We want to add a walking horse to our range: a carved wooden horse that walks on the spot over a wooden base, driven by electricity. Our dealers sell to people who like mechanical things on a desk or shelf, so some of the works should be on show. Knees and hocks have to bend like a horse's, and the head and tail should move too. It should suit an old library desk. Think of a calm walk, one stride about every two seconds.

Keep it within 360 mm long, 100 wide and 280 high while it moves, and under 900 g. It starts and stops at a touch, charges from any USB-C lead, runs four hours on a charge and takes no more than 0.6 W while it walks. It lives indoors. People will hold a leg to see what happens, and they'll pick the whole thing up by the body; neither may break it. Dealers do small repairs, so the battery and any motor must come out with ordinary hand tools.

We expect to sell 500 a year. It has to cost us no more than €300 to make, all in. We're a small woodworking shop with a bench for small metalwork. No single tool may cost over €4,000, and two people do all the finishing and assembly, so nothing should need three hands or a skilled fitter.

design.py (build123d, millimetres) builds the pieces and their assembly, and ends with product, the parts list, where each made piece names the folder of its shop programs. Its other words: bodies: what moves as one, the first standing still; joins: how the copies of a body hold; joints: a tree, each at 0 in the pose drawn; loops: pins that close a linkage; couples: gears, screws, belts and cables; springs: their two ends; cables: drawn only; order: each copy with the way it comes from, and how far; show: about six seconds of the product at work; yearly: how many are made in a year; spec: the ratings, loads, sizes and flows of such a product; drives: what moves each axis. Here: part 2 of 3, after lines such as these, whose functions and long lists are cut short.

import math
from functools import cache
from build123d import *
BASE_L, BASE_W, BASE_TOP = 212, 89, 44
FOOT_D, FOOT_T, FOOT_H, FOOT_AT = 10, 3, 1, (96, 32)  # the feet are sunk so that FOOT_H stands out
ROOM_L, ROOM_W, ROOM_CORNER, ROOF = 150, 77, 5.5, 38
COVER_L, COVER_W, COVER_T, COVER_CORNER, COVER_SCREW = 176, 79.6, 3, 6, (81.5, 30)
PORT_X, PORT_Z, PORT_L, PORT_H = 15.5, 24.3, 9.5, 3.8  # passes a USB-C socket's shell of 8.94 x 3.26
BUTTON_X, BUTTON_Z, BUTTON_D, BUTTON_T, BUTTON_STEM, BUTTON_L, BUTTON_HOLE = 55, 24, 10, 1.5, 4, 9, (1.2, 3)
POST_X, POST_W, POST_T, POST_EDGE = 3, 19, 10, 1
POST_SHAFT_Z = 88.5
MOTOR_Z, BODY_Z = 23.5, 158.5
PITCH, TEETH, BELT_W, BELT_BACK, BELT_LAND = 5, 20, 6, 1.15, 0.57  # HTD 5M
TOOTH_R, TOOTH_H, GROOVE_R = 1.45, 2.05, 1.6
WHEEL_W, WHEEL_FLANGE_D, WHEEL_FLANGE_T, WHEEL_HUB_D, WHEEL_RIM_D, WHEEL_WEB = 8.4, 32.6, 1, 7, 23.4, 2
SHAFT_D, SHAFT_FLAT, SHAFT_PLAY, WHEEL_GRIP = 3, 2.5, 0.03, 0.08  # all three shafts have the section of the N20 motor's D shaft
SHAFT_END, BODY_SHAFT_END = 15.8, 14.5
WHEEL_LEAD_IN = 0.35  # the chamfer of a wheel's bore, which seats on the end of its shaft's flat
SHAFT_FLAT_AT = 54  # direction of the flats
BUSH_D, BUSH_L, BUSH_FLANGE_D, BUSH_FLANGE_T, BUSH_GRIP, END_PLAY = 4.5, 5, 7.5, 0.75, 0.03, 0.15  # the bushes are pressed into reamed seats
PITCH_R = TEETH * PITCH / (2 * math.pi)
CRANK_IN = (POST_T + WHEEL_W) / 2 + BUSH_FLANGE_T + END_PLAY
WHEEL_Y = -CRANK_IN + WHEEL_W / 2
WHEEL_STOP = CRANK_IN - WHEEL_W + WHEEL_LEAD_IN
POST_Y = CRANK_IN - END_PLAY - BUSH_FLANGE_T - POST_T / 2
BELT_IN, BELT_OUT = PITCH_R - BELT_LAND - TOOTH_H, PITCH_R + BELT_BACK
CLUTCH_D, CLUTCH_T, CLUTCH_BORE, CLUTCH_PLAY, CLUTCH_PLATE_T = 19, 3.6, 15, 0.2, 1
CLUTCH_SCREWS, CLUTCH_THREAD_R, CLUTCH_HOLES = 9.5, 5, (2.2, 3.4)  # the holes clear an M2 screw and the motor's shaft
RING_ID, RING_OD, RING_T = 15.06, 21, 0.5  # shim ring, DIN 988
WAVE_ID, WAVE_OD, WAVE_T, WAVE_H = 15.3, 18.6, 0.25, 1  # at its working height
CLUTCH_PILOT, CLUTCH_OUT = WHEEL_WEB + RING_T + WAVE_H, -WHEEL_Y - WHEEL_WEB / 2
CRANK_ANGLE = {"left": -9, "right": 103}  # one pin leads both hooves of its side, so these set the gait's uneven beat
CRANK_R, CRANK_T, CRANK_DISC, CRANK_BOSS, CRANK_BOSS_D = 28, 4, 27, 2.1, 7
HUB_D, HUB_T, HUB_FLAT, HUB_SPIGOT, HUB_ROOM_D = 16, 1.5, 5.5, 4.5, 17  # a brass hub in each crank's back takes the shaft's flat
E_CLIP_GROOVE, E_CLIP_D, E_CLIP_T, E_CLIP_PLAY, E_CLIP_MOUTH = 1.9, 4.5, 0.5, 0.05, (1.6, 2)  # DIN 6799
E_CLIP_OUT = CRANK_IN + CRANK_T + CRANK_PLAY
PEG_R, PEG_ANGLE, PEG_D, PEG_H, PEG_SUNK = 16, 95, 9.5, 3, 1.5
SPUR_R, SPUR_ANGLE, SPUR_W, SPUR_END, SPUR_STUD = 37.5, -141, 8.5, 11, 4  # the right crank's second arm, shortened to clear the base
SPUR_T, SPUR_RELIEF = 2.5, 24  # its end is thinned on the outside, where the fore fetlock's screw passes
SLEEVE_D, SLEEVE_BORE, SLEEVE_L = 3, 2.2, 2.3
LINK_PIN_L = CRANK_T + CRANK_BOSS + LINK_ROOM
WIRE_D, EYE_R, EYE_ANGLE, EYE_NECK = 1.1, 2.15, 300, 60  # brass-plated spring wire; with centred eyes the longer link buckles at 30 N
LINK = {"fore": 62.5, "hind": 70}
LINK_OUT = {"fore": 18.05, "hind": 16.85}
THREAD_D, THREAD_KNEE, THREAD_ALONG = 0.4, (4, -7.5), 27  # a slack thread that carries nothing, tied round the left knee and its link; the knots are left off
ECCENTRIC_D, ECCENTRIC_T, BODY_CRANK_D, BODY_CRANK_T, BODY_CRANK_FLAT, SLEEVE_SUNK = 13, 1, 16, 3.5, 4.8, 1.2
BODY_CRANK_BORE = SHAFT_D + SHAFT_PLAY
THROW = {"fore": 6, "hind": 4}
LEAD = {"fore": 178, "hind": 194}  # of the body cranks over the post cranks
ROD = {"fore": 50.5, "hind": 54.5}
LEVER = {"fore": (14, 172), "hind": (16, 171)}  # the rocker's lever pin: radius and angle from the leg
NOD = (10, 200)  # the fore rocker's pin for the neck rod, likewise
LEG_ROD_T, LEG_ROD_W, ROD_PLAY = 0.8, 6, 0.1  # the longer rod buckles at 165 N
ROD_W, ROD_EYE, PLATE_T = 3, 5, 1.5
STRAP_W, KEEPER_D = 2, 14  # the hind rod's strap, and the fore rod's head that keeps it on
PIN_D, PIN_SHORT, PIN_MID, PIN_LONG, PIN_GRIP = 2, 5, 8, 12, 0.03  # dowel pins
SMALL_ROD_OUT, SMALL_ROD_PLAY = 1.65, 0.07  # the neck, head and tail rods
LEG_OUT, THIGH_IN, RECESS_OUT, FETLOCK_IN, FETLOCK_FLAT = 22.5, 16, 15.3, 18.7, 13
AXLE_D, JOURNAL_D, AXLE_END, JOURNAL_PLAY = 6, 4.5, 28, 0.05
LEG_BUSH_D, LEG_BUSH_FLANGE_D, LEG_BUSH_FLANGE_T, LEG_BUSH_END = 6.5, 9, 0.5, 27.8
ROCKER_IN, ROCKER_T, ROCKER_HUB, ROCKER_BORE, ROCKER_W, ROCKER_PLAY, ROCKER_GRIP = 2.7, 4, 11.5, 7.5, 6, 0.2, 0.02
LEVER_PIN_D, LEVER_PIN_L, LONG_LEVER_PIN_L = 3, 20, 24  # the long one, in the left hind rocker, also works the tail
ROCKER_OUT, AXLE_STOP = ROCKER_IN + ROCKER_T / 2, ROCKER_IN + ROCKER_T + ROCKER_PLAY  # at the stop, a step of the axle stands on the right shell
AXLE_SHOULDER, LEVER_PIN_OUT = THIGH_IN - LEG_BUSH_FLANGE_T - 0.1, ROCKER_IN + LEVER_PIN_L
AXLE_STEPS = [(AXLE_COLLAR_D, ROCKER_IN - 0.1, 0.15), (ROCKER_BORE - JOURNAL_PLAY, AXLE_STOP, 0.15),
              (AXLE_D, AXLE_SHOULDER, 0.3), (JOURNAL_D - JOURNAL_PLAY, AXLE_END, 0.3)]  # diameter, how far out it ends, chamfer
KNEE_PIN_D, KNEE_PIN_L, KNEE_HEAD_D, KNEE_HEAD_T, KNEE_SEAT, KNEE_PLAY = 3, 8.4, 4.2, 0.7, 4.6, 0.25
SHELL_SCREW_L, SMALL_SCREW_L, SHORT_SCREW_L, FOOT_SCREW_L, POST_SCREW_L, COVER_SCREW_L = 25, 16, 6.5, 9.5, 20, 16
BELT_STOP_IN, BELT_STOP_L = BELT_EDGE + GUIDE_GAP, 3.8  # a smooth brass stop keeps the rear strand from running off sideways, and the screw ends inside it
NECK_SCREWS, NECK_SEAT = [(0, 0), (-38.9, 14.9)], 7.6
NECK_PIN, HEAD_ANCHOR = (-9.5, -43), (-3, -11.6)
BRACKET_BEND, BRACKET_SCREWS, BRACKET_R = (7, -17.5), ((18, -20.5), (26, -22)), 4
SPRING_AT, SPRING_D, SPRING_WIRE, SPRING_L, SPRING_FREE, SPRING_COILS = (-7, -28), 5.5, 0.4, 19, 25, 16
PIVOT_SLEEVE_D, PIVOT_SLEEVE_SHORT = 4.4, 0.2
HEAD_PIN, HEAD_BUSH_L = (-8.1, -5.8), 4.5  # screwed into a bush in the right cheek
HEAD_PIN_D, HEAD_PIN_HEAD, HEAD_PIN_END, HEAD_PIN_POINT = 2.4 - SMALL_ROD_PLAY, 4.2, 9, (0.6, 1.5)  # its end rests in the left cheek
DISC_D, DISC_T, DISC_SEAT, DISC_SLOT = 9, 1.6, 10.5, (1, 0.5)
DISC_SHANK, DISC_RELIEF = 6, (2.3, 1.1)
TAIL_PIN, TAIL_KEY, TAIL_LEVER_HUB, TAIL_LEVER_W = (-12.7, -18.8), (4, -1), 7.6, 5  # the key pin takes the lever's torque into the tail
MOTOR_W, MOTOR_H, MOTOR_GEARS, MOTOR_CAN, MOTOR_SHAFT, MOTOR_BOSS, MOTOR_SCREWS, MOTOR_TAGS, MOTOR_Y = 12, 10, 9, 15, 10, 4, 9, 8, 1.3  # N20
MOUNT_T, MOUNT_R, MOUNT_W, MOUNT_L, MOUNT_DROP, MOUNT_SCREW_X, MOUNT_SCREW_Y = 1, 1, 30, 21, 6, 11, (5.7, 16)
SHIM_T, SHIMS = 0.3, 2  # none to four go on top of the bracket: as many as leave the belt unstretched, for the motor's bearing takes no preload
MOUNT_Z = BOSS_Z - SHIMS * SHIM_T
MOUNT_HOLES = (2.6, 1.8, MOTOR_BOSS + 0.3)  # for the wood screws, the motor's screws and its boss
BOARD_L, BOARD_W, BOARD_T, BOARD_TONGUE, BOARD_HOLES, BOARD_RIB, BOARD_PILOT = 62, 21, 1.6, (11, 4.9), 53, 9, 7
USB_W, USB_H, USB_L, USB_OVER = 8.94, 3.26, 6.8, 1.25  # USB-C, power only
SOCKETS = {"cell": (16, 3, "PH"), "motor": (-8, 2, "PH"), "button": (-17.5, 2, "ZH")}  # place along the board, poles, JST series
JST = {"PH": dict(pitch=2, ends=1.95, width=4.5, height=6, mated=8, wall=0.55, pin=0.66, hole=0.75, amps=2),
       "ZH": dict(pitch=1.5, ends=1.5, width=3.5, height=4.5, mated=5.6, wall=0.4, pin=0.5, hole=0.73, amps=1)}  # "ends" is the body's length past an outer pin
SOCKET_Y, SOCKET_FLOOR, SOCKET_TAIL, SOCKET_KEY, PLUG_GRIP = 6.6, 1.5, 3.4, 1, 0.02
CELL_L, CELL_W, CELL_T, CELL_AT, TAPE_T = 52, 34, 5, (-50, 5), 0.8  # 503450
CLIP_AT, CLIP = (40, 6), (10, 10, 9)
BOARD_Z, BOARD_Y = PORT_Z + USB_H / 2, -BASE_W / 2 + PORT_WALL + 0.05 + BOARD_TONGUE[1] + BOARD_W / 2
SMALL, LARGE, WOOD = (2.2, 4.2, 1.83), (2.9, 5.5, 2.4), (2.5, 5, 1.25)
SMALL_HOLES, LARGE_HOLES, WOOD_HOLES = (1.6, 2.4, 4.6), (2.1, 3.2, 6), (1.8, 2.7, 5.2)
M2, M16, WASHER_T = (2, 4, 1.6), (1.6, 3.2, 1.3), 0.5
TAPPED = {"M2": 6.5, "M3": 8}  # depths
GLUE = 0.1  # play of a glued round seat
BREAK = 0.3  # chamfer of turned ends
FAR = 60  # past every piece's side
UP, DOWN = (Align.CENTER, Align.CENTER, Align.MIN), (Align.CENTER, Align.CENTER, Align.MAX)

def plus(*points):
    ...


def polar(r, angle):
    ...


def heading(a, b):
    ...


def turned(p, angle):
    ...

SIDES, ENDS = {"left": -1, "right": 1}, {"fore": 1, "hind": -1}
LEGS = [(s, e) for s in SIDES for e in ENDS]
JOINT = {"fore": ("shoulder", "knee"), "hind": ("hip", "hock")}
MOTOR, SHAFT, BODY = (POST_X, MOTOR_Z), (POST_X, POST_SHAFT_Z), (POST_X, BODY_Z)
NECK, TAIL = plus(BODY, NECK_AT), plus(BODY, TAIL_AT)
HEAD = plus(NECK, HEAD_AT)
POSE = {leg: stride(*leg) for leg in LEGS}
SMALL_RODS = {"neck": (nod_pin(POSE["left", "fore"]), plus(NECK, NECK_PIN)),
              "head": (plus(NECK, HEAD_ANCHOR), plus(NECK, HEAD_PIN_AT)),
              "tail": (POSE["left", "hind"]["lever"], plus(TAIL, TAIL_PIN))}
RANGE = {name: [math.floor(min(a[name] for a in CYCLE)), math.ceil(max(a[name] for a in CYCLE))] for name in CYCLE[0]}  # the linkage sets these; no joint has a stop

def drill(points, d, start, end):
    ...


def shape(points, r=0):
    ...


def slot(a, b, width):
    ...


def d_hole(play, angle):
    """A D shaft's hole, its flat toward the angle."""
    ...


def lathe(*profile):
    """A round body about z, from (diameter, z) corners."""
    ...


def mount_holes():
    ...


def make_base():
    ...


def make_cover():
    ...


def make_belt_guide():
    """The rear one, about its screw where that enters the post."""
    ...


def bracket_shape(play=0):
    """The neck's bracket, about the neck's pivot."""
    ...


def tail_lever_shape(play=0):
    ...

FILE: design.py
def make_crank_hub():
    """Both flats face +x."""
    with BuildPart() as hub:
        Cylinder(HUB_SPIGOT / 2, CRANK_T, align=UP)
        chamfer(hub.edges().sort_by(Axis.Z)[-1], BREAK / 2)
        Cylinder(HUB_D / 2, HUB_T, align=UP)
        with Locations((HUB_FLAT, 0)):
            Box(HUB_D, HUB_D, HUB_T, align=(Align.MIN, Align.CENTER, Align.MIN), mode=Mode.SUBTRACT)
        extrude(d_hole(SHAFT_PLAY, 90), amount=CRANK_T, mode=Mode.SUBTRACT)
    return hub.part


def make_peg():
    with BuildPart() as peg:
        Cylinder(PEG_D / 2, PEG_H, align=UP)
        chamfer(peg.edges().sort_by(Axis.Z)[-1], 2 * BREAK)
        Cylinder((PIN_D + GLUE) / 2, PEG_H, align=UP, mode=Mode.SUBTRACT)
    return peg.part


def make_spur_stud():
    with BuildPart() as stud:
        Cylinder(SPUR_STUD / 2, SPUR_T, align=UP)
        chamfer(stud.edges().sort_by(Axis.Z)[-1], BREAK)
    return stud.part


def wire_link(length):
    """An eye at each end, necked so that its centre lies on the shank's line."""
    tip = 180 - EYE_NECK + EYE_ANGLE
    with BuildPart() as link:
        with BuildLine() as path:
            eye = JernArc(polar(EYE_R, tip), polar(1, tip - 90), EYE_R, -EYE_ANGLE)
            neck = JernArc(eye @ 1, eye % 1, EYE_R, EYE_NECK)
            shank = Line(neck @ 1, (length - (neck @ 1).X, 0))
            neck = JernArc(shank @ 1, shank % 1, EYE_R, EYE_NECK)
            JernArc(neck @ 1, neck % 1, EYE_R, -EYE_ANGLE)
        with BuildSketch(Plane(path.wire() @ 0, z_dir=path.wire() % 0)):
            Circle(WIRE_D / 2)
        sweep(path=path.wire())
    return link.part


def make_fore_link():
    return wire_link(LINK["fore"])


def make_hind_link():
    return wire_link(LINK["hind"])


# ---- Belt wheels, shafts and body cranks ----

@cache
def toothed_wheel():
    """About its middle, the flange below."""
    tip, half = PITCH_R - BELT_LAND - 0.03, WHEEL_W / 2
    with BuildPart() as wheel:
        with BuildSketch(Plane.XY.offset(-half)):
            Circle(WHEEL_FLANGE_D / 2)
        extrude(amount=WHEEL_FLANGE_T)
        with BuildSketch(Plane.XY.offset(WHEEL_FLANGE_T - half)) as teeth:
            Circle(tip)
            with PolarLocations(BELT_IN - 0.15 + 2 * GROOVE_R, TEETH):
                SlotOverall(4 * GROOVE_R, 2 * GROOVE_R, mode=Mode.SUBTRACT)
            fillet([v for v in teeth.vertices() if math.hypot(v.X, v.Y) > tip - 0.01], 0.4)
        extrude(amount=WHEEL_W - WHEEL_FLANGE_T)
        with BuildSketch(Plane.XZ) as cores:  # from both sides, with draft
            for k in (-1, 1):
                Polygon((WHEEL_HUB_D / 2, k * half), (WHEEL_HUB_D / 2 + 0.1, k * WHEEL_WEB / 2), (WHEEL_RIM_D / 2 - 0.1, k * WHEEL_WEB / 2), (WHEEL_RIM_D / 2, k * half), align=None)
            fillet([v for v in cores.vertices() if abs(v.Y) < half - 0.1], WHEEL_WEB / 2)
        revolve(axis=Axis.Z, mode=Mode.SUBTRACT)
    return wheel.part


def make_belt_wheel():
    """The flat faces +x."""
    half, mouth = WHEEL_W / 2, SHAFT_D + 2 * WHEEL_LEAD_IN
    with BuildPart() as wheel:
        add(toothed_wheel())
        extrude(d_hole(-WHEEL_GRIP, 90), amount=half, both=True, mode=Mode.SUBTRACT)
        for k in (-1, 1):  # lead-ins
            add(lathe((0, k * half), (mouth, k * half), (mouth - 2, k * (half - 1)), (0, k * (half - 1))), mode=Mode.SUBTRACT)
    return wheel.part


def make_motor_wheel():
    """Without a hub: its web is the clutch's disc."""
    with BuildPart() as wheel:
        add(toothed_wheel())
        Cylinder(CLUTCH_BORE / 2, WHEEL_W, mode=Mode.SUBTRACT)
    return wheel.part


def make_clutch_hub():
    """Its friction face lies on z = 0, and its set screw along +x."""
    with BuildPart() as hub:
        Cylinder((CLUTCH_BORE - CLUTCH_PLAY) / 2, CLUTCH_PILOT, align=UP)
        chamfer(hub.edges().sort_by(Axis.Z)[-1], BREAK)
        Cylinder(CLUTCH_D / 2, CLUTCH_T, align=DOWN)
        Hole((SHAFT_D + SHAFT_PLAY) / 2)
        with GridLocations(0, CLUTCH_SCREWS, 1, 2):
            Hole(1)  # M2
        with Locations(Plane((CLUTCH_D / 2, 0, -CLUTCH_T / 2), z_dir=(1, 0, 0))):
            CounterBoreHole(1, CLUTCH_HOLES[0] / 2, CLUTCH_D / 2 - CLUTCH_THREAD_R, CLUTCH_D / 2)  # M2
    return hub.part


def make_clutch_plate():
    with BuildPart() as plate:
        Cylinder(CLUTCH_D / 2, CLUTCH_PLATE_T, align=UP)
        Hole(CLUTCH_HOLES[1] / 2)
        with GridLocations(0, CLUTCH_SCREWS, 1, 2):
            Hole(CLUTCH_HOLES[0] / 2)
    return plate.part


def flatted_shaft(end):
    """The left end is up, the flats face +x. What has a D bore stops where its flat ends."""
    with BuildPart() as shaft:
        Cylinder(SHAFT_D / 2, 2 * end)
        chamfer(shaft.edges().filter_by(GeomType.CIRCLE), BREAK)
        for start, way in ((WHEEL_STOP, Align.MIN), (-CRANK_IN, Align.MAX)):
            with Locations((SHAFT_FLAT - SHAFT_D / 2, 0, start)):
                Box(SHAFT_D, SHAFT_D, 2 * end, align=(Align.MIN, Align.CENTER, way), mode=Mode.SUBTRACT)
    return shaft.part


def make_shaft():
    width = E_CLIP_T + E_CLIP_PLAY
    with BuildPart() as shaft:
        add(flatted_shaft(SHAFT_END))
        with BuildSketch(Plane.XZ), GridLocations(0, 2 * E_CLIP_OUT + width, 1, 2), Locations((E_CLIP_GROOVE / 2, 0)):
            Rectangle(SHAFT_D, width, align=(Align.MIN, Align.CENTER))  # grooves for the clips
        revolve(axis=Axis.Z, mode=Mode.SUBTRACT)
    return shaft.part


def make_body_shaft():
    return flatted_shaft(BODY_SHAFT_END)


def throw_at(hand, end):
    """A throw in its body crank, whose set screw lies along +x."""
    return polar(THROW[end], 90 - SIDES[hand] * (CRANK_ANGLE[hand] + LEAD[end] - SHAFT_FLAT_AT))


def body_crank(hand):
    """An eccentric for the hind rod's strap, and in it a seat for the fore rod's sleeve."""
    top = BODY_CRANK_T + ECCENTRIC_T
    with BuildPart() as crank:
        with Locations(throw_at(hand, "hind")):
            Cylinder(BODY_CRANK_D / 2, BODY_CRANK_T, align=UP)
            Cylinder((ECCENTRIC_D - ROD_PLAY) / 2, top, align=UP)
        with Locations((BODY_CRANK_FLAT, 0)):
            Box(BODY_CRANK_D, BODY_CRANK_D, BODY_CRANK_T, align=(Align.MIN, Align.CENTER, Align.MIN), mode=Mode.SUBTRACT)
        Cylinder(BODY_CRANK_BORE / 2, top, align=UP, mode=Mode.SUBTRACT)
        with Locations((*throw_at(hand, "fore"), top)):
            CounterBoreHole(1, (SLEEVE_D + GLUE) / 2, SLEEVE_SUNK)  # M2
        with Locations(Plane.YZ.shift_origin((0, 0, BODY_CRANK_T / 2))):
            Cylinder(1, BODY_CRANK_D, align=UP, mode=Mode.SUBTRACT)  # M2
    return crank.part


def make_left_body_crank():
    return body_crank("left")


def make_right_body_crank():
    return body_crank("right")


# ---- Rods and plates ----

def leg_rod(length, bore, head):
    with BuildPart() as rod:
        with BuildSketch() as blank:
            Circle(head / 2)
            add(slot((0, 0), (length, 0), LEG_ROD_W))
            fillet([v for v in blank.vertices() if v.X < head / 2 and abs(v.Y) > 0.01], 2)
            Circle(bore / 2, mode=Mode.SUBTRACT)
            with Locations((length, 0)):
                Circle((LEVER_PIN_D + SMALL_ROD_PLAY) / 2, mode=Mode.SUBTRACT)
        extrude(amount=LEG_ROD_T / 2, both=True)
    return rod.part


def make_fore_rod():
    return leg_rod(ROD["fore"], SLEEVE_D + ROD_PLAY, KEEPER_D)


def make_hind_rod():
    return leg_rod(ROD["hind"], ECCENTRIC_D, ECCENTRIC_D + 2 * STRAP_W)


def small_rod(name, *pins):
    length = math.dist(*SMALL_RODS[name])
    with BuildPart() as rod:
        with BuildSketch() as blank:
            Rectangle(length, ROD_W, align=(Align.MIN, Align.CENTER))
            with Locations((0, 0), (length, 0)):
                Circle(ROD_EYE / 2)
            fillet([v for v in blank.vertices() if abs(abs(v.Y) - ROD_W / 2) < 0.01], 2)
            for x, pin in zip((0, length), pins):
                with Locations((x, 0)):
                    Circle((pin + SMALL_ROD_PLAY) / 2, mode=Mode.SUBTRACT)
        extrude(amount=PLATE_T / 2, both=True)
    return rod.part


def make_neck_rod():
    return small_rod("neck", PIN_D, PIN_D)


def make_head_rod():
    return small_rod("head", PIN_D, HEAD_PIN_D)


def make_tail_rod():
    return small_rod("tail", LEVER_PIN_D, PIN_D)


def rocker(*pins):
    """In the side view, with the leg straight down. Each pin is a place and a diameter."""
    with BuildPart() as plate:
        with BuildSketch() as blank:
            Circle(ROCKER_HUB / 2)
            add([slot((0, 0), place, ROCKER_W) for place, _ in pins])
            fillet([v for v in blank.vertices() if abs(math.hypot(v.X, v.Y) - ROCKER_HUB / 2) < 0.01 and abs(v.Y) > 0.01], 2)
            Circle(ROCKER_BORE / 2, mode=Mode.SUBTRACT)
            for place, d in pins:
                with Locations(place):
                    Circle((d - ROCKER_GRIP) / 2, mode=Mode.SUBTRACT)
        extrude(amount=ROCKER_T / 2, both=True)
    return plate.part


def make_fore_rocker():
    return rocker((polar(*LEVER["fore"]), LEVER_PIN_D), (polar(*NOD), PIN_D))


def make_hind_rocker():
    return rocker((polar(*LEVER["hind"]), LEVER_PIN_D))


def make_neck_bracket():
    with BuildPart() as bracket:
        with BuildSketch():
            add(bracket_shape())
            Circle(JOURNAL_D / 2, mode=Mode.SUBTRACT)
            with Locations(HEAD_ANCHOR):
                Circle((PIN_D - PIN_GRIP) / 2, mode=Mode.SUBTRACT)
            with Locations(*BRACKET_SCREWS):
                Circle(SMALL_HOLES[1] / 2, mode=Mode.SUBTRACT)
        extrude(amount=PLATE_T / 2, both=True)
    return bracket.part


def make_tail_lever():
    with BuildPart() as lever:
        with BuildSketch():
            add(tail_lever_shape())
            Circle((KNEE_PIN_D + GLUE) / 2, mode=Mode.SUBTRACT)
            with Locations(TAIL_PIN, TAIL_KEY):
                Circle((PIN_D - PIN_GRIP) / 2, mode=Mode.SUBTRACT)
        extrude(amount=PLATE_T / 2, both=True)
    return lever.part


def make_motor_bracket():
    """About the motor's axis, at the motor's front."""
    top = MOUNT_Z - MOTOR_Z
    with BuildPart() as bracket:
        with BuildSketch(Plane.YZ) as angle:
            Polygon((0, -MOUNT_DROP), (0, top - MOUNT_T), (MOUNT_L, top - MOUNT_T), (MOUNT_L, top), (-MOUNT_T, top), (-MOUNT_T, -MOUNT_DROP), align=None)
            fillet(angle.vertices().sort_by_distance((0, top - MOUNT_T))[0], MOUNT_R)
            fillet(angle.vertices().sort_by_distance((-MOUNT_T, top))[0], MOUNT_R + MOUNT_T)
        extrude(amount=MOUNT_W / 2, both=True)
        with BuildSketch(Plane.XZ):
            Circle(MOUNT_HOLES[2] / 2)
            with GridLocations(MOTOR_SCREWS, 0, 2, 1):
                Circle(MOUNT_HOLES[1] / 2)
        extrude(amount=MOUNT_T, mode=Mode.SUBTRACT)
        with Locations([(x, y - MOTOR_Y, top) for x, y in mount_holes()]):
            Hole(MOUNT_HOLES[0] / 2, MOUNT_T)
    return bracket.part


def make_motor_shim():
    with BuildPart() as shim:
        with BuildSketch():
            with Locations((0, sum(MOUNT_SCREW_Y) / 2)):
                RectangleRounded(MOUNT_W, MOUNT_L - 1, 2)
            with Locations(mount_holes()):
                Circle(MOUNT_HOLES[0] / 2, mode=Mode.SUBTRACT)
        extrude(amount=SHIM_T)
    return shim.part


# ---- Turned pieces ----

def make_axle():
    """Tapped M3 at both ends."""
    with BuildPart() as axle:
        for d, out, edge in AXLE_STEPS:
            Cylinder(d / 2, 2 * out)
            rims = axle.edges().filter_by(GeomType.CIRCLE).sort_by(Axis.Z)
            chamfer([rims[0], rims[-1]], edge)
        with Locations((0, 0, AXLE_END), (0, 0, -AXLE_END)):
            Cylinder(1.5, 2 * TAPPED["M3"], mode=Mode.SUBTRACT)
    return axle.part


def make_leg_bush():
    with BuildPart() as bush:
        Cylinder(LEG_BUSH_D / 2, LEG_BUSH_END - THIGH_IN, align=UP)
        chamfer(bush.edges().sort_by(Axis.Z)[-1], BREAK)
        Cylinder(LEG_BUSH_FLANGE_D / 2, LEG_BUSH_FLANGE_T, align=DOWN)
        Hole(JOURNAL_D / 2)
    return bush.part


def make_knee_pin():
    """Tapped M2."""
    with BuildPart() as pin:
        Cylinder(KNEE_PIN_D / 2, KNEE_PIN_L, align=UP)
        Cylinder(KNEE_HEAD_D / 2, KNEE_HEAD_T, align=DOWN)
        rims = pin.edges().filter_by(GeomType.CIRCLE).sort_by(Axis.Z)
        chamfer([rims[0], rims[-1]], BREAK / 2)
        with Locations((0, 0, KNEE_PIN_L)):
            Hole(1, TAPPED["M2"])
    return pin.part


def tapped_sleeve(length, thread):
    with BuildPart() as sleeve:
        Cylinder(PIVOT_SLEEVE_D / 2, length)
        chamfer(sleeve.edges().filter_by(GeomType.CIRCLE), BREAK)
        Hole(thread / 2)
    return sleeve.part


def pivot_sleeve(seat):
    """A little shorter than the wood that its screws clamp."""
    return tapped_sleeve(2 * seat - PIVOT_SLEEVE_SHORT, 3)


def make_neck_sleeve():
    return pivot_sleeve(NECK_SEAT)


def make_head_sleeve():
    return pivot_sleeve(DISC_SEAT)


def make_head_bush():
    return tapped_sleeve(HEAD_BUSH_L, 3)


def make_belt_stop():
    return tapped_sleeve(BELT_STOP_L, 2)


def make_link_pin():
    """For the wire links' eyes, on cranks and fetlocks. Tapped M2."""
    with BuildPart() as pin:
        Cylinder(SLEEVE_D / 2, LINK_PIN_L, align=UP)
        chamfer(pin.edges().sort_by(Axis.Z)[-1], BREAK / 2)
        with Locations((0, 0, LINK_PIN_L)):
            Hole(1, TAPPED["M2"])
    return pin.part


def make_link_sleeve():
    with BuildPart() as sleeve:
        Cylinder(SLEEVE_D / 2, SLEEVE_L, align=UP)
        Hole(SLEEVE_BORE / 2)
    return sleeve.part


def make_disc_screw():
    """M3."""
    with BuildPart() as screw:
        Cylinder(DISC_D / 2, DISC_T, align=UP)
        Cylinder(DISC_RELIEF[0] / 2, DISC_RELIEF[1], align=DOWN)
        with Locations((0, 0, -DISC_SHANK)):
            Cylinder(1.5, DISC_SHANK - DISC_RELIEF[1], align=UP)
        rims = screw.edges().filter_by(GeomType.CIRCLE).sort_by(Axis.Z)
        chamfer([rims[0], rims[-1]], BREAK)
        with Locations((0, 0, DISC_T)):
            Box(DISC_D + 1, DISC_SLOT[0], DISC_SLOT[1], align=DOWN, mode=Mode.SUBTRACT)
    return screw.part


def make_head_pin():
    """M3 under its head. The point finds the head rod's eye."""
    tip, point = HEAD_PIN_POINT
    with BuildPart() as pin:
        with Locations((0, 0, -HEAD_BUSH_L)):
            Cylinder(1.5, HEAD_BUSH_L - DISC_RELIEF[1], align=UP)
        Cylinder(DISC_RELIEF[0] / 2, DISC_RELIEF[1], align=DOWN)
        Cylinder(HEAD_PIN_HEAD / 2, DISC_T, align=UP)
        rims = pin.edges().filter_by(GeomType.CIRCLE).sort_by(Axis.Z)
        chamfer([rims[0], rims[-1]], BREAK)
        with Locations((0, 0, -DISC_SEAT - HEAD_PIN_END)):
            Cone(tip / 2, HEAD_PIN_D / 2, point, align=UP)
            with Locations((0, 0, point)):
                Cylinder(HEAD_PIN_D / 2, DISC_SEAT + HEAD_PIN_END - HEAD_BUSH_L - point, align=UP)
        with Locations((0, 0, DISC_T)):
            Box(DISC_D, DISC_SLOT[0], DISC_SLOT[1], align=DOWN, mode=Mode.SUBTRACT)
    return pin.part


def make_touch_button():
    """Its lead is soldered into the stem's end."""
    with BuildPart() as button:
        Cylinder(BUTTON_D / 2, BUTTON_T, align=UP)
        Cylinder(BUTTON_STEM / 2, BUTTON_L, align=DOWN)
        rims = button.edges().filter_by(GeomType.CIRCLE).sort_by(Axis.Z)
        chamfer([rims[0], rims[-1]], BREAK)
        with Locations((0, 0, -BUTTON_L)):
            Cylinder(BUTTON_HOLE[0] / 2, BUTTON_HOLE[1], align=UP, mode=Mode.SUBTRACT)
    return button.part


def make_neck_spring():
    with BuildPart() as spring:
        Cylinder(SPRING_D / 2, SPRING_L, align=UP)
        Hole(SPRING_D / 2 - SPRING_WIRE)
    return spring.part


# ---- Board ----

def series(name):
    return JST[SOCKETS[name][2]]


def socket_pins(name):
    x, poles, _ = SOCKETS[name]
    return [(x + (k - (poles - 1) / 2) * series(name)["pitch"], SOCKET_Y) for k in range(poles)]


def board_outline():
    x, y, (tongue, reach) = BOARD_L / 2, BOARD_W / 2, BOARD_TONGUE
    half = [(tongue / 2, -y - reach), (tongue / 2, -y), (x, -y), (x, y)]
    return shape(half + [(-u, v) for u, v in half[::-1]], 0.5)


def make_board():
    with BuildPart() as board:
        extrude(board_outline(), amount=BOARD_T, dir=(0, 0, 1))
        with GridLocations(BOARD_HOLES, 0, 2, 1):
            Hole(2.7 / 2)
        for name in SOCKETS:
            with Locations(socket_pins(name)):
                Hole(series(name)["hole"] / 2)
    return board.part


# ---- Bought parts ----

def cross_recess(top, d):
    with Locations((0, 0, top)):
        for turn in (45, 135):
            Box(0.55 * d, 0.15 * d, 0.22 * d, rotation=(0, 0, turn), align=DOWN, mode=Mode.SUBTRACT)


def pan_screw(size, length, pointed=True):
    d, head, high = size
    tip = [(d, 0.8 * d - length), (0.2 * d, -length)] if pointed else [(d, 0.12 * d - length), (0.76 * d, -length)]
    with BuildPart() as screw:
        add(lathe((0, 0), (d, 0), *tip, (0, -length)))
        Cylinder(head / 2, high, align=UP)
        fillet(screw.edges().sort_by(Axis.Z)[-1], 0.5 * high)
        cross_recess(high, head)
    return screw.part


def wood_screw(length):
    d, head, high = WOOD
    with BuildPart() as screw:
        add(lathe((0, 0), (head, 0), (d, -high), (d, 1.2 * d - length), (0.2, -length), (0, -length)))
        cross_recess(0, head)
    return screw.part


def make_button_screw():
    """ISO 7380 M3 x 6."""
    with BuildPart() as screw:
        with BuildSketch(Plane.XZ):
            with BuildLine():
                Polyline((1.3, 1.65), (0, 1.65), (0, -6), (1.15, -6), (1.5, -5.65), (1.5, 0), (2.85, 0), (2.85, 0.25))
                RadiusArc((2.85, 0.25), (1.3, 1.65), -3)
            make_face()
        revolve(axis=Axis.Z)
        with BuildSketch(Plane.XY.offset(1.65)):
            RegularPolygon(1, 6, major_radius=False)
        extrude(amount=-1.1, mode=Mode.SUBTRACT)
    return screw.part

def make_set_screw():
    """ISO 4026 M2 x 3."""
    with BuildPart() as screw:
        add(lathe((0, 0), (2, 0), (2, -2.76), (1.5, -3), (0, -3)))
        with BuildSketch():
            RegularPolygon(0.45, 6, major_radius=False)
        extrude(amount=-1.2, mode=Mode.SUBTRACT)
    return screw.part


def dowel(length, d=PIN_D):
    with BuildPart() as pin:
        Cylinder(d / 2, length, align=UP)
        chamfer(pin.edges().filter_by(GeomType.CIRCLE), 0.1 * d)
    return pin.part


def make_washer():
    return lathe((3.2, 0), (7, 0), (7, WASHER_T), (3.2, WASHER_T))


def make_shim_ring():
    return lathe((RING_ID, 0), (RING_OD, 0), (RING_OD, RING_T), (RING_ID, RING_T))


def make_wave_washer():
    rise, turns = (WAVE_H - WAVE_T) / 2, [math.radians(10 * i) for i in range(36)]
    rims = [Edge.make_spline([(d / 2 * math.cos(a), d / 2 * math.sin(a), rise + rise * math.cos(3 * a)) for a in turns], periodic=True) for d in (WAVE_ID, WAVE_OD)]
    with BuildPart() as washer:
        extrude(Face.make_surface_from_curves(*rims), amount=WAVE_T, dir=(0, 0, 1))
    return washer.part


def make_e_clip():
    """Its mouth is toward +x."""
    throat, lips = E_CLIP_MOUTH
    with BuildPart() as clip:
        with BuildSketch():
            Circle(E_CLIP_D / 2)
            Circle(E_CLIP_GROOVE / 2, mode=Mode.SUBTRACT)
            Polygon((0, -throat / 2), (E_CLIP_D / 2, -lips / 2), (E_CLIP_D / 2, lips / 2), (0, throat / 2), align=None, mode=Mode.SUBTRACT)
        extrude(amount=E_CLIP_T)
    return clip.part


def make_foot():
    return lathe((0, 0), (FOOT_D, 0), (0.84 * FOOT_D, -FOOT_T), (0, -FOOT_T))


def make_shaft_bush():
    bore, end = SHAFT_D + 0.05, BUSH_FLANGE_T - BUSH_L
    return lathe((bore, BUSH_FLANGE_T), (BUSH_FLANGE_D, BUSH_FLANGE_T), (BUSH_FLANGE_D, 0), (BUSH_D, 0), (BUSH_D, end + 0.5), (BUSH_D - 0.6, end), (bore, end))


def make_belt():
    """In the side view, about the motor's axis."""
    span, land = BODY_Z - MOTOR_Z, PITCH_R - BELT_LAND
    runs = [Pos(k * (BELT_IN + TOOTH_R), PITCH * i) for k in (-1, 1) for i in range(1, round(span / PITCH))]
    bends = [Pos(*plus((0, z), polar(BELT_IN + TOOTH_R, start + 360 * i / TEETH))) for z, start in ((0, -90), (span, 90)) for i in range(TEETH // 2 + 1)]
    with BuildPart() as belt:
        with BuildSketch():
            with Locations((0, span / 2)):
                SlotCenterToCenter(span, 2 * BELT_OUT, rotation=90)
                SlotCenterToCenter(span, 2 * land, rotation=90, mode=Mode.SUBTRACT)
            with Locations(runs + bends):
                Circle(TOOTH_R)
        extrude(amount=BELT_W / 2, both=True)
    return belt.part


def make_gear_motor():
    """N20: its front lies on z = 0, the can below."""
    end = -MOTOR_GEARS - MOTOR_CAN
    with BuildPart() as motor:
        Box(MOTOR_W, MOTOR_H, 1.5, align=DOWN)
        with Locations((0, 0, 1 - MOTOR_GEARS)):
            Box(MOTOR_W, MOTOR_H, 1, align=DOWN)
        with Locations([(k * (MOTOR_W / 2 - 1.1), k * (1.1 - MOTOR_H / 2), -0.5) for k in (-1, 1)]):
            Cylinder(1, MOTOR_GEARS - 1, align=DOWN)  # posts between the plates
        with Locations((-1.8, -1.8, 0.8 - MOTOR_GEARS)):
            Cylinder(2.9, 3.2, align=UP)  # a middle gear
        Cylinder(MOTOR_BOSS / 2, 0.8, align=UP)
        Cylinder(SHAFT_D / 2 + 0.03, 4, mode=Mode.SUBTRACT)
        with GridLocations(MOTOR_SCREWS, 0, 2, 1):
            Cylinder(0.8, 4, mode=Mode.SUBTRACT)
        with BuildSketch(Plane.XY.offset(-MOTOR_GEARS)):
            Circle(MOTOR_W / 2)
            Rectangle(MOTOR_W + 1, MOTOR_H, mode=Mode.INTERSECT)
        extrude(amount=-MOTOR_CAN)
        with Locations((0, 0, end)):
            Cylinder(2.5, 1, align=DOWN)  # rear bearing
            with GridLocations(MOTOR_TAGS, 0, 2, 1):
                Box(0.4, 1.8, 3, align=DOWN)
    return motor.part


def make_motor_shaft():
    with BuildPart() as shaft:
        with Locations((0, 0, -4.5)):
            Cylinder(SHAFT_D / 2, MOTOR_SHAFT + 4.5, align=UP)
        with Locations((SHAFT_FLAT - SHAFT_D / 2, 0, 1)):
            Box(SHAFT_D, SHAFT_D, MOTOR_SHAFT, align=(Align.MIN, Align.CENTER, Align.MIN), mode=Mode.SUBTRACT)
        with BuildSketch(Plane.XY.offset(-4.5)):  # the last gear
            Circle(3.3)
            with PolarLocations(3.5, 22):
                Rectangle(0.9, 0.5)
        extrude(amount=2.8)
    return shaft.part


def make_cell():
    """Its protection board and leads are at -y."""
    with BuildPart() as cell:
        with Locations((0, 2.25)):
            Box(CELL_W, CELL_L - 4.5, CELL_T, align=DOWN)
        fillet(cell.edges().filter_by(Axis.Y), 0.3 * CELL_T)
        with Locations((0, 2.25 - CELL_L / 2, -CELL_T / 2)):
            Box(CELL_W - 3, 4.5, 3.6)
    return cell.part


def make_cell_tape():
    with BuildPart() as tape:
        Box(CELL_W - 8, CELL_L - 12, TAPE_T, align=DOWN)
    return tape.part


def make_cable_clip():
    with BuildPart() as clip:
        Box(CLIP[0], CLIP[1], 1.5, align=DOWN)
        Box(CLIP[0] - 3, CLIP[1] / 2, CLIP[2], align=DOWN)
        drill([(0, 3.5 - CLIP[2])], 4.4, -FAR, FAR)
    return clip.part


def make_usb_socket():
    """On the board's face, its mouth at the origin and toward -y."""
    with BuildPart() as socket:
        with BuildSketch(Plane.XZ), Locations((0, USB_H / 2)):
            RectangleRounded(USB_W, USB_H, 1.5)
        extrude(amount=-USB_L)
        with BuildSketch(Plane.XZ), Locations((0, USB_H / 2)):
            SlotOverall(8.34, 2.56)
            Rectangle(6.7, 0.7, mode=Mode.SUBTRACT)
        extrude(amount=-6.2, mode=Mode.SUBTRACT)
    return socket.part


def socket_body(name):
    """Length, width and height."""
    size = series(name)
    return (SOCKETS[name][1] - 1) * size["pitch"] + 2 * size["ends"], size["width"], size["height"]


def jst_socket(name):
    size, (length, width, height) = series(name), socket_body(name)
    with BuildPart() as socket:
        Box(length, width, height, align=UP)
        with Locations((0, 0, SOCKET_FLOOR)):
            Box(length - 2 * size["wall"], width - 2 * size["wall"], height, align=UP, mode=Mode.SUBTRACT)
            Box(SOCKET_KEY + 0.2, width, height, align=(Align.CENTER, Align.MIN, Align.MIN), mode=Mode.SUBTRACT)  # keyway
        with GridLocations(size["pitch"], 0, SOCKETS[name][1], 1):
            Cylinder(size["pin"] / 2, SOCKET_TAIL, align=DOWN)
    return socket.part


def jst_plug(name):
    size, (length, width, height) = series(name), socket_body(name)
    step = size["wall"] - PLUG_GRIP
    with BuildPart() as plug:
        with Locations((0, 0, SOCKET_FLOOR)):
            Box(length - 2 * step, width - 2 * step, height - SOCKET_FLOOR, align=UP)
            Box(SOCKET_KEY, width / 2, height - SOCKET_FLOOR, align=(Align.CENTER, Align.MIN, Align.MIN))  # key
        with Locations((0, 0, height)):
            Box(length, width, size["mated"] - height, align=UP)
    return plug.part


# ---- Places ----

def hung(p, y=0, angle=0):
    """For a piece drawn in the side view."""
    return Pos(p[0], y, p[1]) * Rot(0, -angle, 0)


def across(p, hand, out, angle=90):
    """For a piece drawn along z: z points outward on that hand, and x toward the angle."""
    x, z = polar(1, angle)
    return Plane((p[0], SIDES[hand] * out, p[1]), x_dir=(x, 0, z), z_dir=(0, SIDES[hand], 0)).location


def between(a, b, y):
    return across(a, "left", -y, heading(a, b))


def from_below(x, y, z):
    return Pos(x, y, z) * Rot(0, 180, 0)


def at(p, y=0):
    return [p[0], y, p[1]]


ON_BOARD = from_below(PORT_X, BOARD_Y, BOARD_Z)
ROD_OUT = {"hind": CRANK_IN + BODY_CRANK_T + ECCENTRIC_T / 2, "fore": CRANK_IN + BODY_CRANK_T + ECCENTRIC_T + ROD_PLAY + LEG_ROD_T / 2}
BODY_SLEEVE = CRANK_IN + BODY_CRANK_T + ECCENTRIC_T - SLEEVE_SUNK
OTHER = {"left": "right", "right": "left"}
GUIDES = [Pos(POST_X + k * POST_W / 2, POST_Y, POST_SHAFT_Z) * Rot(0, 90 - 90 * k, 0) for k in (-1, 1)]
PEG, SPUR = plus(SHAFT, polar(PEG_R, CRANK_ANGLE["left"] + PEG_ANGLE)), plus(SHAFT, polar(SPUR_R, CRANK_ANGLE["right"] + SPUR_ANGLE))
SPRING_START = plus(NECK, SPRING_AT)
ON_CLUTCH = across(MOTOR, "left", CLUTCH_OUT, SHAFT_FLAT_AT)

# ---- The product ----

def made(material, finish, **more):
    return dict(material=material, finish=finish, **more)


def female(d, pitch, start, end):
    return {"male": False, "d": d, "pitch": pitch, "from": start, "to": end}


def numbered(name, *numbers):
    return [f"{name}-{n}" for n in numbers]


def put(copies, way=None, travel=40, **more):
    return {"put": copies if isinstance(copies, list) else [copies], **({"from": way, "travel": travel} if way else {}), **more}


def hinge(name, on, moves, p, y=0):
    return {"name": name, "type": "hinge", "on": on, "moves": moves, "at": at(p, y), "axis": ACROSS, **({"range": RANGE[name]} if name in RANGE else {})}


def loop(a, b, p, y):
    return {"between": [a, b], "at": at(p, y), "axis": ACROSS}


ACROSS, LEFT, RIGHT, BELOW, ABOVE = [0, -1, 0], [0, -1, 0], [0, 1, 0], [0, 0, -1], [0, 0, 1]
SAPELE = made("mahogany", "mahogany")
BRASS, STEEL, SHEET = made("brass C360", "brass"), made("stainless steel 303", "steel"), made("stainless steel 304", "steel")
LIMB = {"fore": "foreleg", "hind": "hind leg"}
MADE = {
    **dict.fromkeys(["Base", "Post", "Left torso shell", "Right torso shell", "Left neck half", "Right neck half", "Head", "Tail", "Tail stub", "Left crank", "Right crank"], SAPELE),
    **{f"{s.title()} {part} {LIMB[e]}": SAPELE for s, e in LEGS for part in ("upper", "lower")},
    **dict.fromkeys(["Shaft", "Crank hub", "Clutch hub", "Left body crank", "Right body crank", "Leg bush", "Link sleeve", "Neck sleeve", "Belt stop", "Touch button"], BRASS),
    **dict.fromkeys(["Fore rocker", "Hind rocker"], made("brass C260", "brass")),
    **dict.fromkeys(["Axle", "Knee pin", "Link pin", "Spur stud"], STEEL),
    **dict.fromkeys(["Fore rod", "Hind rod", "Neck rod", "Head rod", "Tail rod", "Neck bracket", "Tail lever", "Motor shim", "Clutch plate"], SHEET),
    **dict.fromkeys(["Belt wheel", "Motor wheel", "Belt guide"], made("acetal (POM)", "black plastic")),
    **dict.fromkeys(["Fore link", "Hind link"], made("spring steel", "brass")),
    "Head sleeve": {**BRASS, "threads": [female(3, 0.5, [0, 0, 0.1 - DISC_SEAT], [0, 0, DISC_SEAT - 0.1])]},
    "Disc screw": {**BRASS, "threads": [{**female(3, 0.5, [0, 0, -DISC_RELIEF[1]], [0, 0, -DISC_SHANK]), "male": True}]},
    "Head bush": {**BRASS, "threads": [female(3, 0.5, [0, 0, -HEAD_BUSH_L / 2], [0, 0, HEAD_BUSH_L / 2])]},
    "Head pin": {**BRASS, "threads": [{**female(3, 0.5, [0, 0, -DISC_RELIEF[1]], [0, 0, -HEAD_BUSH_L]), "male": True}]},
    "Body shaft": made("alloy steel 42CrMo4", "blackened steel"),
    "Crank peg": made("cherry", "cherry"),
    "Bottom cover": made("plywood", "mahogany"),
    "Motor bracket": made("galvanised steel DX51D", "zinc steel"),
    "Neck spring": made("stainless steel 304", "steel"),
    "Board": made("FR4", "green"),
}
STANDARD = {
    f"WOOD 2.5x{COVER_SCREW_L}": ["Cover screw", "Guide screw"], f"WOOD 2.5x{POST_SCREW_L}": ["Post screw"],
    f"TAPPING 2.2x{SHORT_SCREW_L}": ["Motor bracket screw", "Neck bracket screw", "Board screw"],
    f"TAPPING 2.2x{SMALL_SCREW_L}": ["Flank screw", "Stub screw"], f"TAPPING 2.9x{SHELL_SCREW_L}": ["Shell screw"], f"TAPPING 2.2x{FOOT_SCREW_L}": ["Post foot screw"],
    "ISO7380 M3x6": ["Axle screw", "Neck screw"], "ISO7045 M2x5": ["Knee screw", "Fetlock screw", "Crank screw", "Body crank screw", "Clutch screw", "Belt stop screw"],
    "ISO7045 M1.6x2.5": ["Motor screw"], "ISO4026 M2x3": ["Set screw"], f"DIN6799 {E_CLIP_GROOVE}": ["Crank clip"],
    f"ISO2338 2x{PIN_SHORT}": ["Peg pin", "Rod pin", "Tail key pin"], f"ISO2338 2x{PIN_MID}": ["Rocker pin"], f"ISO2338 2x{PIN_LONG}": ["Neck pin"],
    "NYLON M3": ["Knee washer"], f"FOOT {FOOT_D}x{FOOT_T}": ["Rubber foot"],
}
N20 = "micro metal gear motor N20, 3 V, 30 rpm"
UNITS = {
    "Gear motor": made("steel", "zinc steel", bought=N20, grams=8.5, threads=[female(1.6, 0.35, [k * MOTOR_SCREWS / 2, 0, 0], [k * MOTOR_SCREWS / 2, 0, -1.5]) for k in (-1, 1)]),
    "Gear motor shaft": made("steel", "steel", bought=N20, grams=1.5),
    **{name: made("hardened steel, 60 HRC", "ground steel", bought=f"hardened dowel pin {LEVER_PIN_D} m6 x {length}, steel, ISO 8734", grams=round(0.0062 * LEVER_PIN_D ** 2 * length, 2))
       for name, length in (("Long lever pin", LONG_LEVER_PIN_L), ("Lever pin", LEVER_PIN_L))},
    "Clutch ring": made("steel strip, cold rolled", "steel", bought="shim ring 15 x 21 x 0.5, steel, DIN 988", grams=0.666),
    "Clutch spring": made("spring steel", "bright steel", bought="wave spring washer for bearing 626, 18.6 x 15.3 x 0.25, 25 N", grams=0.172, flexible=True),
    "Belt": made("rubber", "black rubber", bought="timing belt HTD 5M, 5 mm pitch, 6 wide, endless, 370 long, 74 teeth", grams=8),  # a stock length, slit to width
    "Shaft bush": made("filled pa6 with solid lubricant", "dark grey plastic", bought="flanged plain bush 3 x 4.5 x 5, flange 7.5, plastic", grams=0.09),
    "Cell": made("foil pouch, lithium polymer", "silver foil", bought="lithium polymer pouch cell 503450, 3.7 V, 1 Ah, with protection board and thermistor, three leads", grams=18),
    "Cell tape": made("foam", "white foam", bought="double-sided foam tape 0.8", grams=0.2),
    "Cable clip": made("PA6", "white plastic", bought="self-adhesive cable clip 10 x 10", grams=0.4),
    "USB-C socket": made("stainless steel", "black steel", bought="USB-C receptacle, 6 pins, 5 V 3 A, GCT USB4125", grams=0.6),
    **{f"{name.title()} socket": made("PA6", "white plastic", bought=f"JST {kind} socket, {poles} poles, {JST[kind]['amps']} A", grams=0.2) for name, (_, poles, kind) in SOCKETS.items()},
    **{f"{name.title()} plug": made("PA6", "white plastic", bought=f"JST {kind} plug, {poles} poles, keyed, {JST[kind]['amps']} A", grams=0.1) for name, (_, poles, kind) in SOCKETS.items()},
}

bodies = {
    "frame": ["Base-1"],
    "motor": ["Gear motor shaft-1", "Clutch hub-1", "Set screw-3", "Clutch ring-1", "Clutch spring-1", "Clutch plate-1", *numbered("Clutch screw", 1, 2)],
    "motor wheel": ["Motor wheel-1"],
    "post shaft": ["Shaft-1", "Belt wheel-1", "Left crank-1", "Right crank-1", *numbered("Crank hub", 1, 2), *numbered("Crank clip", 1, 2),
                   "Crank peg-1", "Peg pin-1", "Spur stud-1", *numbered("Link pin", 5, 6), *numbered("Crank screw", 1, 2)],
    "body shaft": ["Body shaft-1", "Belt wheel-2", "Left body crank-1", "Right body crank-1", *numbered("Set screw", 1, 2), *numbered("Link sleeve", 1, 2), *numbered("Body crank screw", 1, 2)],
    "neck": ["Left neck half-1", "Right neck half-1", "Neck pin-1", *numbered("Neck sleeve", 1, 2), *numbered("Neck screw", 1, 2, 3, 4)],
    "head": ["Head-1", "Head sleeve-1", "Head bush-1", "Head pin-1", *numbered("Disc screw", 1, 2)],
    "tail": ["Tail-1", "Tail lever-1", "Tail key pin-1", "Rod pin-2", "Knee pin-5", "Knee screw-5", "Knee washer-5"],
    **{f"{name} rod": [f"{name.title()} rod-1"] for name in SMALL_RODS},
}
joints = [
    hinge("motor", "frame", "motor", MOTOR, MOTOR_Y), hinge("post shaft", "frame", "post shaft", SHAFT, POST_Y), hinge("body shaft", "frame", "body shaft", BODY, POST_Y),
    hinge("clutch", "motor", "motor wheel", MOTOR, WHEEL_Y) | {"holds_by": ["Clutch ring-1", "Motor wheel-1"]},
    hinge("neck", "frame", "neck", NECK), hinge("head", "neck", "head", HEAD), hinge("tail", "frame", "tail", TAIL),
    *[hinge(f"{s} {e} rocker", "frame", f"{s} {e} rocker", POSE[s, e]["pivot"], SIDES[s] * ROCKER_OUT) for s, e in LEGS],
    *[hinge(f"{name} rod", on, f"{name} rod", SMALL_RODS[name][0], -SMALL_ROD_OUT) for name, on in (("neck", "left fore rocker"), ("head", "frame"), ("tail", "left hind rocker"))],
]
loops = [loop(f"{name} rod", name, ends[1], -SMALL_ROD_OUT) for name, ends in SMALL_RODS.items()]
# The two upper wheels are pressed on; their flats carry the torque, and each lies between a crank and a bush.
joins = [
    ["Post-1", "Base-1", "glue"], ["Touch button-1", "Base-1", "glue"], ["Cell tape-1", "Base-1", "glue"], ["Cell-1", "Cell tape-1", "glue"], ["Cable clip-1", "Base-1", "glue"],
    *[[c, "Base-1", "glue"] for c in numbered("Rubber foot", 1, 2, 3, 4)], *[[c, "Post-1", "press"] for c in numbered("Shaft bush", 1, 2, 3, 4)],
    ["Belt wheel-1", "Shaft-1", "press"], ["Belt wheel-2", "Body shaft-1", "press"], ["Rocker pin-1", "Fore rocker-1", "press"],
    ["Crank hub-1", "Left crank-1", "glue"], ["Crank hub-2", "Right crank-1", "glue"], ["Crank peg-1", "Left crank-1", "glue"], ["Peg pin-1", "Left crank-1", "glue"], ["Spur stud-1", "Right crank-1", "glue"],
    ["Link pin-5", "Left crank-1", "glue"], ["Link pin-6", "Right crank-1", "glue"],
    *[[c, "Right torso shell-1", "glue"] for c in numbered("Axle", 1, 2)],
    ["Rod pin-1", "Neck bracket-1", "press"], ["Rod pin-2", "Tail lever-1", "press"], ["Neck pin-1", "Right neck half-1", "glue"], ["Head bush-1", "Head-1", "glue"],
    ["Tail key pin-1", "Tail lever-1", "press"], ["Tail lever-1", "Tail-1", "glue"], ["Knee pin-5", "Tail-1", "glue"], ["USB-C socket-1", "Board-1", "solder"],
    *[[f"{name.title()} socket-1", "Board-1", "solder"] for name in SOCKETS],
    *[[f"{name.title()} plug-1", f"{name.title()} socket-1", "press"] for name in SOCKETS],  # a friction lock that a hand undoes
]
LEVER_PINS = dict(zip(LEGS, ["Lever pin-1", "Long lever pin-1", "Lever pin-2", "Lever pin-3"]))
leg_steps = {}
for n, (s, e) in enumerate(LEGS, 1):
    pose, k, hand = POSE[s, e], SIDES[s], 1 + (s == "right")
    top, bottom, lever, rod, link = f"{s} upper {LIMB[e]}", f"{s} lower {LIMB[e]}", f"{s} {e} rocker", f"{s} {e} rod", f"{s} {e} link"
    thigh, cannon, arm, pin = f"{top.capitalize()}-1", f"{bottom.capitalize()}-1", f"{e.title()} rocker-{hand}", LEVER_PINS[s, e]
    bodies |= {top: [thigh, f"Leg bush-{n}", f"Knee pin-{n}", f"Knee washer-{n}", f"Knee screw-{n}"], lever: [arm, pin, *["Rocker pin-1"] * (n == 1)],
               bottom: [cannon, f"Link pin-{n}", f"Fetlock screw-{n}"], rod: [f"{e.title()} rod-{hand}"], link: [f"{e.title()} link-{hand}"]}
    joints += [hinge(f"{s} {JOINT[e][0]}", "frame", top, pose["pivot"], k * LEG_OUT), hinge(f"{s} {JOINT[e][1]}", top, bottom, pose["knee"], k * LEG_OUT),
               hinge(rod, "body shaft", rod, pose["throw"], k * ROD_OUT[e]), hinge(link, "post shaft", link, pose["pin"], k * LINK_OUT[e])]
    loops += [loop(rod, lever, pose["lever"], k * ROD_OUT[e]), loop(link, bottom, pose["fetlock"], k * LINK_OUT[e]),
              loop(top, lever, pose["lever"], k * (THIGH_IN + LEVER_PIN_OUT) / 2) | {"type": "slot", "along": at(polar(1, pose["thigh"] + LEVER[e][1]))}]
    joins += [[c, thigh, "glue"] for c in (f"Leg bush-{n}", f"Knee pin-{n}")] + [[f"Link pin-{n}", cannon, "glue"], [pin, arm, "press"]]
    outer, inner = [0, k, 0], [0, -k, 0]
    leg_steps[s, e] = [
        {"group": top, "steps": [put(thigh), put([f"Leg bush-{n}", f"Knee pin-{n}"], inner), put(f"Knee washer-{n}", outer), put(cannon, outer), put(f"Knee screw-{n}", outer),
                                 put(f"Link pin-{n}", inner), put(bodies[link], inner), put(f"Fetlock screw-{n}", inner)]},
        put(f"@{top}", outer, 50), put(f"Axle screw-{n}", outer)]


def crank_steps(s):
    """A body crank with its two rods."""
    way, n = [0, SIDES[s], 0], 1 + (s == "right")
    return [put(f"{s.title()} body crank-1", way), put(f"Set screw-{n}", at(polar(1, SHAFT_FLAT_AT)), 5), put(f"Hind rod-{n}", way), put(f"Link sleeve-{n}", way), put(f"Fore rod-{n}", way), put(f"Body crank screw-{n}", way)]


def rocker_steps(e):
    """Both rockers of one axle. The right one goes in with the axle, and its pin meets the rod's eye in the open window."""
    n, left = 1 + (e == "hind"), [put("Rocker pin-1", RIGHT)] * (e == "fore")
    return [{"group": f"left {e} rocker", "steps": [put(f"{e.title()} rocker-1"), put(LEVER_PINS["left", e], LEFT), *left]},
            {"group": f"{e} axle", "steps": [put(f"{e.title()} rocker-2"), put(LEVER_PINS["right", e], RIGHT), put(f"Axle-{n}", LEFT)]}, put(f"@{e} axle", LEFT, 60)]


# The clutch's hub slides on, and is set against a 0.3 feeler on the motor's screws. The right body crank is set against the same feeler, for the shaft's end play.
# The belt goes down through the slit before the drive is there. The motor's wheel is hooked into the hanging loop, and the drive rises with it.
# Only then is the belt slid sideways onto the two upper wheels, with the flats of both shafts pointing the same way.
order = [
    put("Base-1"),
    {"group": "post", "steps": [put("Post-1"), put(numbered("Shaft bush", 1, 3), LEFT), put(numbered("Shaft bush", 2, 4), RIGHT)]}, put("@post", ABOVE, 20),
    {"group": "drive", "steps": [put("Motor bracket-1"), put(["Gear motor-1", "Gear motor shaft-1"], RIGHT), put(numbered("Motor screw", 1, 2), LEFT),
                                 put("Clutch hub-1", LEFT), put("Set screw-3", at(polar(1, SHAFT_FLAT_AT)), 12),
                                 *[put(f"{name}-1", LEFT) for name in ("Motor wheel", "Clutch ring", "Clutch spring", "Clutch plate")], put(numbered("Clutch screw", 1, 2), LEFT)]},
    *[step for n, name in enumerate(("Shaft", "Body shaft"), 1) for step in ({"group": f"shaft {n}", "steps": [put(f"{name}-1"), put(f"Belt wheel-{n}", LEFT)]}, put(f"@shaft {n}", LEFT))],
    put("Belt-1", in_place="threaded"), *[put(f"Motor shim-{n + 1}", BELOW) for n in range(SHIMS)], put("@drive", BELOW, 50),
    put([*numbered("Post foot screw", 1, 2), *numbered("Motor bracket screw", 1, 2)], BELOW),
    put("Belt guide-1", [-1, 0, 0], 15), put("Belt guide-2", [1, 0, 0], 15), put("Guide screw-1", [-1, 0, 0], 20), put("Guide screw-2", [1, 0, 0], 20),
    *crank_steps("right"), put("Right torso shell-1", RIGHT, 60), put(numbered("Post screw", 1, 2), LEFT), *rocker_steps("fore"), *rocker_steps("hind"),
    {"group": "head", "steps": [put("Head-1"), put("Head bush-1", RIGHT)]},
    {"group": "neck", "steps": [put("Right neck half-1"), put([*numbered("Neck sleeve", 1, 2), "Neck pin-1"], LEFT), put("Neck bracket-1", LEFT), put("Rod pin-1", LEFT), put(["Head rod-1", "Neck rod-1", "Neck spring-1"], LEFT),
                                put("Left neck half-1", LEFT), put(numbered("Neck screw", 1, 3), LEFT), put(numbered("Neck screw", 2, 4), RIGHT),
                                put("@head", [-1, 0, 0.1], 40), put(["Head sleeve-1", "Head pin-1"], RIGHT), put("Disc screw-1", LEFT), put("Disc screw-2", RIGHT)]},
    put("@neck", LEFT, 60), put(numbered("Neck bracket screw", 1, 2), LEFT),
    {"group": "tail lever", "steps": [put("Tail lever-1"), put(["Rod pin-2", "Tail key pin-1"], LEFT)]},
    {"group": "tail", "steps": [put("Tail-1"), put("Knee pin-5", RIGHT), put("@tail lever", LEFT), put("Knee washer-5", LEFT), put(["Tail stub-1", "Tail rod-1"], LEFT), put("Knee screw-5", LEFT)]},
    put("@tail", LEFT, 60), put("@left fore rocker", LEFT), put("@left hind rocker", LEFT), *crank_steps("left"),
    {"group": "left shell", "steps": [put("Left torso shell-1"), put("Belt stop-1", RIGHT), put("Belt stop screw-1", LEFT)]},
    put("@left shell", LEFT, 60), put([*numbered("Shell screw", 1, 2, 3), "Flank screw-1", "Stub screw-1"], LEFT), put("Stub screw-2", RIGHT),
    {"group": "crank", "steps": [put("Left crank-1"), put("Crank hub-1", RIGHT), put(["Peg pin-1", "Link pin-5"], LEFT), put("Crank peg-1", LEFT)]}, put("@crank", LEFT),
    {"group": "spur crank", "steps": [put("Right crank-1"), put("Crank hub-2", LEFT), put(["Spur stud-1", "Link pin-6"], RIGHT)]}, put("@spur crank", RIGHT),
    put(numbered("Crank clip", 1, 2), at(polar(-1, SHAFT_FLAT_AT)), 6),
    *leg_steps["left", "hind"], *leg_steps["left", "fore"], put("Crank screw-1", LEFT),
    *leg_steps["right", "hind"], *leg_steps["right", "fore"], put("Crank screw-2", RIGHT),
    {"group": "board", "steps": [put("Board-1"), put(["USB-C socket-1", *[f"{name.title()} socket-1" for name in SOCKETS]], BELOW)]},
    {"put": ["@board"], "path": [[0, 5.7, 0], [0, 0, -40]]}, put(numbered("Board screw", 1, 2), BELOW), put("Touch button-1", RIGHT),
    put(["Cell tape-1", "Cable clip-1"], BELOW, 50), put("Cell-1", BELOW, 50), put([f"{name.title()} plug-1" for name in SOCKETS], BELOW),
    put("Bottom cover-1", BELOW), put([*numbered("Cover screw", 1, 2, 3, 4), *numbered("Rubber foot", 1, 2, 3, 4)], BELOW),
]


def lead(colour, name, pole, *way):
    """A 26 AWG lead along the points, into one pole of its plug."""
    x, y = socket_pins(name)[pole]
    return {"d": 1, "finish": f"{colour} pvc", "through": [["frame", p, towards] for p, towards in (*way, ([PORT_X - x, BOARD_Y + y, BOARD_Z - series(name)["mated"]], ABOVE))]}


def knee_thread():
    pose = POSE["left", "fore"]
    start = plus(pose["knee"], turned(THREAD_KNEE, pose["shank"]))
    end = plus(pose["fetlock"], polar(THREAD_ALONG, heading(pose["fetlock"], pose["pin"])))
    return {"d": THREAD_D, "finish": "#b8923c cord", "through": [["left lower foreleg", at(start, -LEG_OUT), [1, 0.2, -1]], ["left fore link", at(end, -LINK_OUT["fore"]), [1, 0.1, -0.6]]]}


# Rails: VBUS, 5 V from the USB-C socket, feeds the charger, which takes 0.25 A. VBAT is the cell's 3.7 V, 1 A at most.
# VSYS, from VBUS while that is there and else from VBAT, feeds two regulators: 3.3 V, 0.6 A for the motor, and 2.8 V for the touch chip.
# Motor, 0.08 A running and 0.58 A stalled: switched low side by Q1, behind the resettable 0.2 A fuse F1, on two leads to the motor socket.
# Touch button: one lead to the button socket and the touch chip, which toggles Q1, so a second touch stops the horse.
# Cell: plus, thermistor and minus to the cell socket. There is no brake, encoder or fan.
cables = [
    *[lead(colour, "cell", pole, ([CELL_AT[0] - 2 * (pole - 1), CELL_AT[1] - CELL_L / 2, ROOF - TAPE_T - CELL_T / 2], LEFT),
           ([-38 - pole, -28 - 1.5 * pole, 22], [1, 0, -1]), ([-10, -24 - 1.5 * pole, 10.5 + pole], [1, 0.2, 0])) for pole, colour in enumerate(("red", "yellow", "black"))],
    *[lead(colour, "motor", pole, ([POST_X + k * MOTOR_TAGS / 2, MOTOR_Y + MOTOR_GEARS + MOTOR_CAN + 3, MOTOR_Z], RIGHT), ([16, 34.5 - k, MOTOR_Z], [1, 0, 0]),
           ([CLIP_AT[0] - 0.8 * k, CLIP_AT[1] + 4, ROOF + 3.5 - CLIP[2]], LEFT), ([CLIP_AT[0] - 0.8 * k, CLIP_AT[1] - 4, ROOF + 3.5 - CLIP[2]], LEFT),
           ([29 - k, -12, 13], [-0.4, -1, -0.8])) for pole, (k, colour) in enumerate(((-1, "red"), (1, "black")))],
    lead("yellow", "button", 0, ([BUTTON_X, BASE_W / 2 - BUTTON_T - BUTTON_L, BUTTON_Z], LEFT), ([42, -12, 11], [-0.6, -1, 0])),
    knee_thread(),
]

product = {
    "name": "Wooden walking horse automaton",
    "yearly": 500,
    "pieces": {**{name: {"folder": name.lower().replace(" ", "_"), **entry} for name, entry in MADE.items()},
               **{name: {"bought": size, **({"finish": "zinc steel"} if "7380" in size else {})} for size, names in STANDARD.items() for name in names}, **UNITS},
    "bodies": bodies, "joins": joins, "joints": joints, "loops": loops,
    "couples": [{"follows": "post shaft", "drive": "motor", "between": ["Belt wheel-1", "Motor wheel-1"], "belt": "Belt-1", "ratio": 1},
                {"follows": "body shaft", "drive": "motor", "between": ["Belt wheel-2", "Motor wheel-1"], "belt": "Belt-1", "ratio": 1}],
    "drives": [{"joint": "motor", "by": ["Gear motor-1", "Gear motor shaft-1"], "rated": 0.06, "peak": 0.2, "speed": 190, "brake": False}],
    "springs": [{"copy": "Neck spring-1", "from": ["neck", at(SPRING_START)], "to": ["frame", at(plus(SPRING_START, (SPRING_L, 0)))]}],
    "cables": cables, "order": order,
    "show": [{"move": {"motor": 1080}, "seconds": 6, "steady": True}],
    "spec": {"size": [321, 89, 249], "grams": 740, "volts": 3.7, "watts": 0.6, "run_hours": 4},
}

if __name__ == "__main__":
    wheel, hub, bush, sleeve, leg_bush, knee_pin, washer = make_belt_wheel(), make_crank_hub(), make_shaft_bush(), make_link_sleeve(), make_leg_bush(), make_knee_pin(), make_washer()
    axle, guide, disc, foot, button_screw, set_screw = make_axle(), make_belt_guide(), make_disc_screw(), make_foot(), make_button_screw(), make_set_screw()
    links, rods = {"fore": make_fore_link(), "hind": make_hind_link()}, {"fore": make_fore_rod(), "hind": make_hind_rod()}
    short, small, large, m2, m16 = pan_screw(SMALL, SHORT_SCREW_L), pan_screw(SMALL, SMALL_SCREW_L), pan_screw(LARGE, SHELL_SCREW_L), pan_screw(M2, 5, False), pan_screw(M16, 2.5, False)
    post_screw, cover_screw, short_pin = wood_screw(POST_SCREW_L), wood_screw(COVER_SCREW_L), dowel(PIN_SHORT)
    rockers, lever_pin, e_clip = {"fore": make_fore_rocker(), "hind": make_hind_rocker()}, dowel(LEVER_PIN_L, LEVER_PIN_D), make_e_clip()
    foot_screw, neck_sleeve, link_pin, shim = pan_screw(SMALL, FOOT_SCREW_L), make_neck_sleeve(), make_link_pin(), make_motor_shim()
    upper = lambda *leg: hung(POSE[leg]["pivot"], 0, POSE[leg]["thigh"])
    lower = lambda *leg: hung(POSE[leg]["knee"], SIDES[leg[0]] * LEG_OUT, POSE[leg]["shank"])
    on_axle = lambda *leg: across(POSE[leg]["pivot"], "left", -SIDES[leg[0]] * ROCKER_OUT, 90 + POSE[leg]["thigh"])
    on_flat = Pos(SHAFT_FLAT - SHAFT_D / 2 + 3) * Rot(0, 90, 0)
    on_board = lambda name: ON_BOARD * Pos(SOCKETS[name][0], SOCKET_Y)
    assembly = Compound(children=[
        Pos() * make_base(),  # Base-1
        Pos(0, 0, FOOT_H) * make_cover(),  # Bottom cover-1
        *[from_below(i * COVER_SCREW[0], k * COVER_SCREW[1], FOOT_H) * cover_screw for i in (-1, 1) for k in (-1, 1)],  # Cover screw
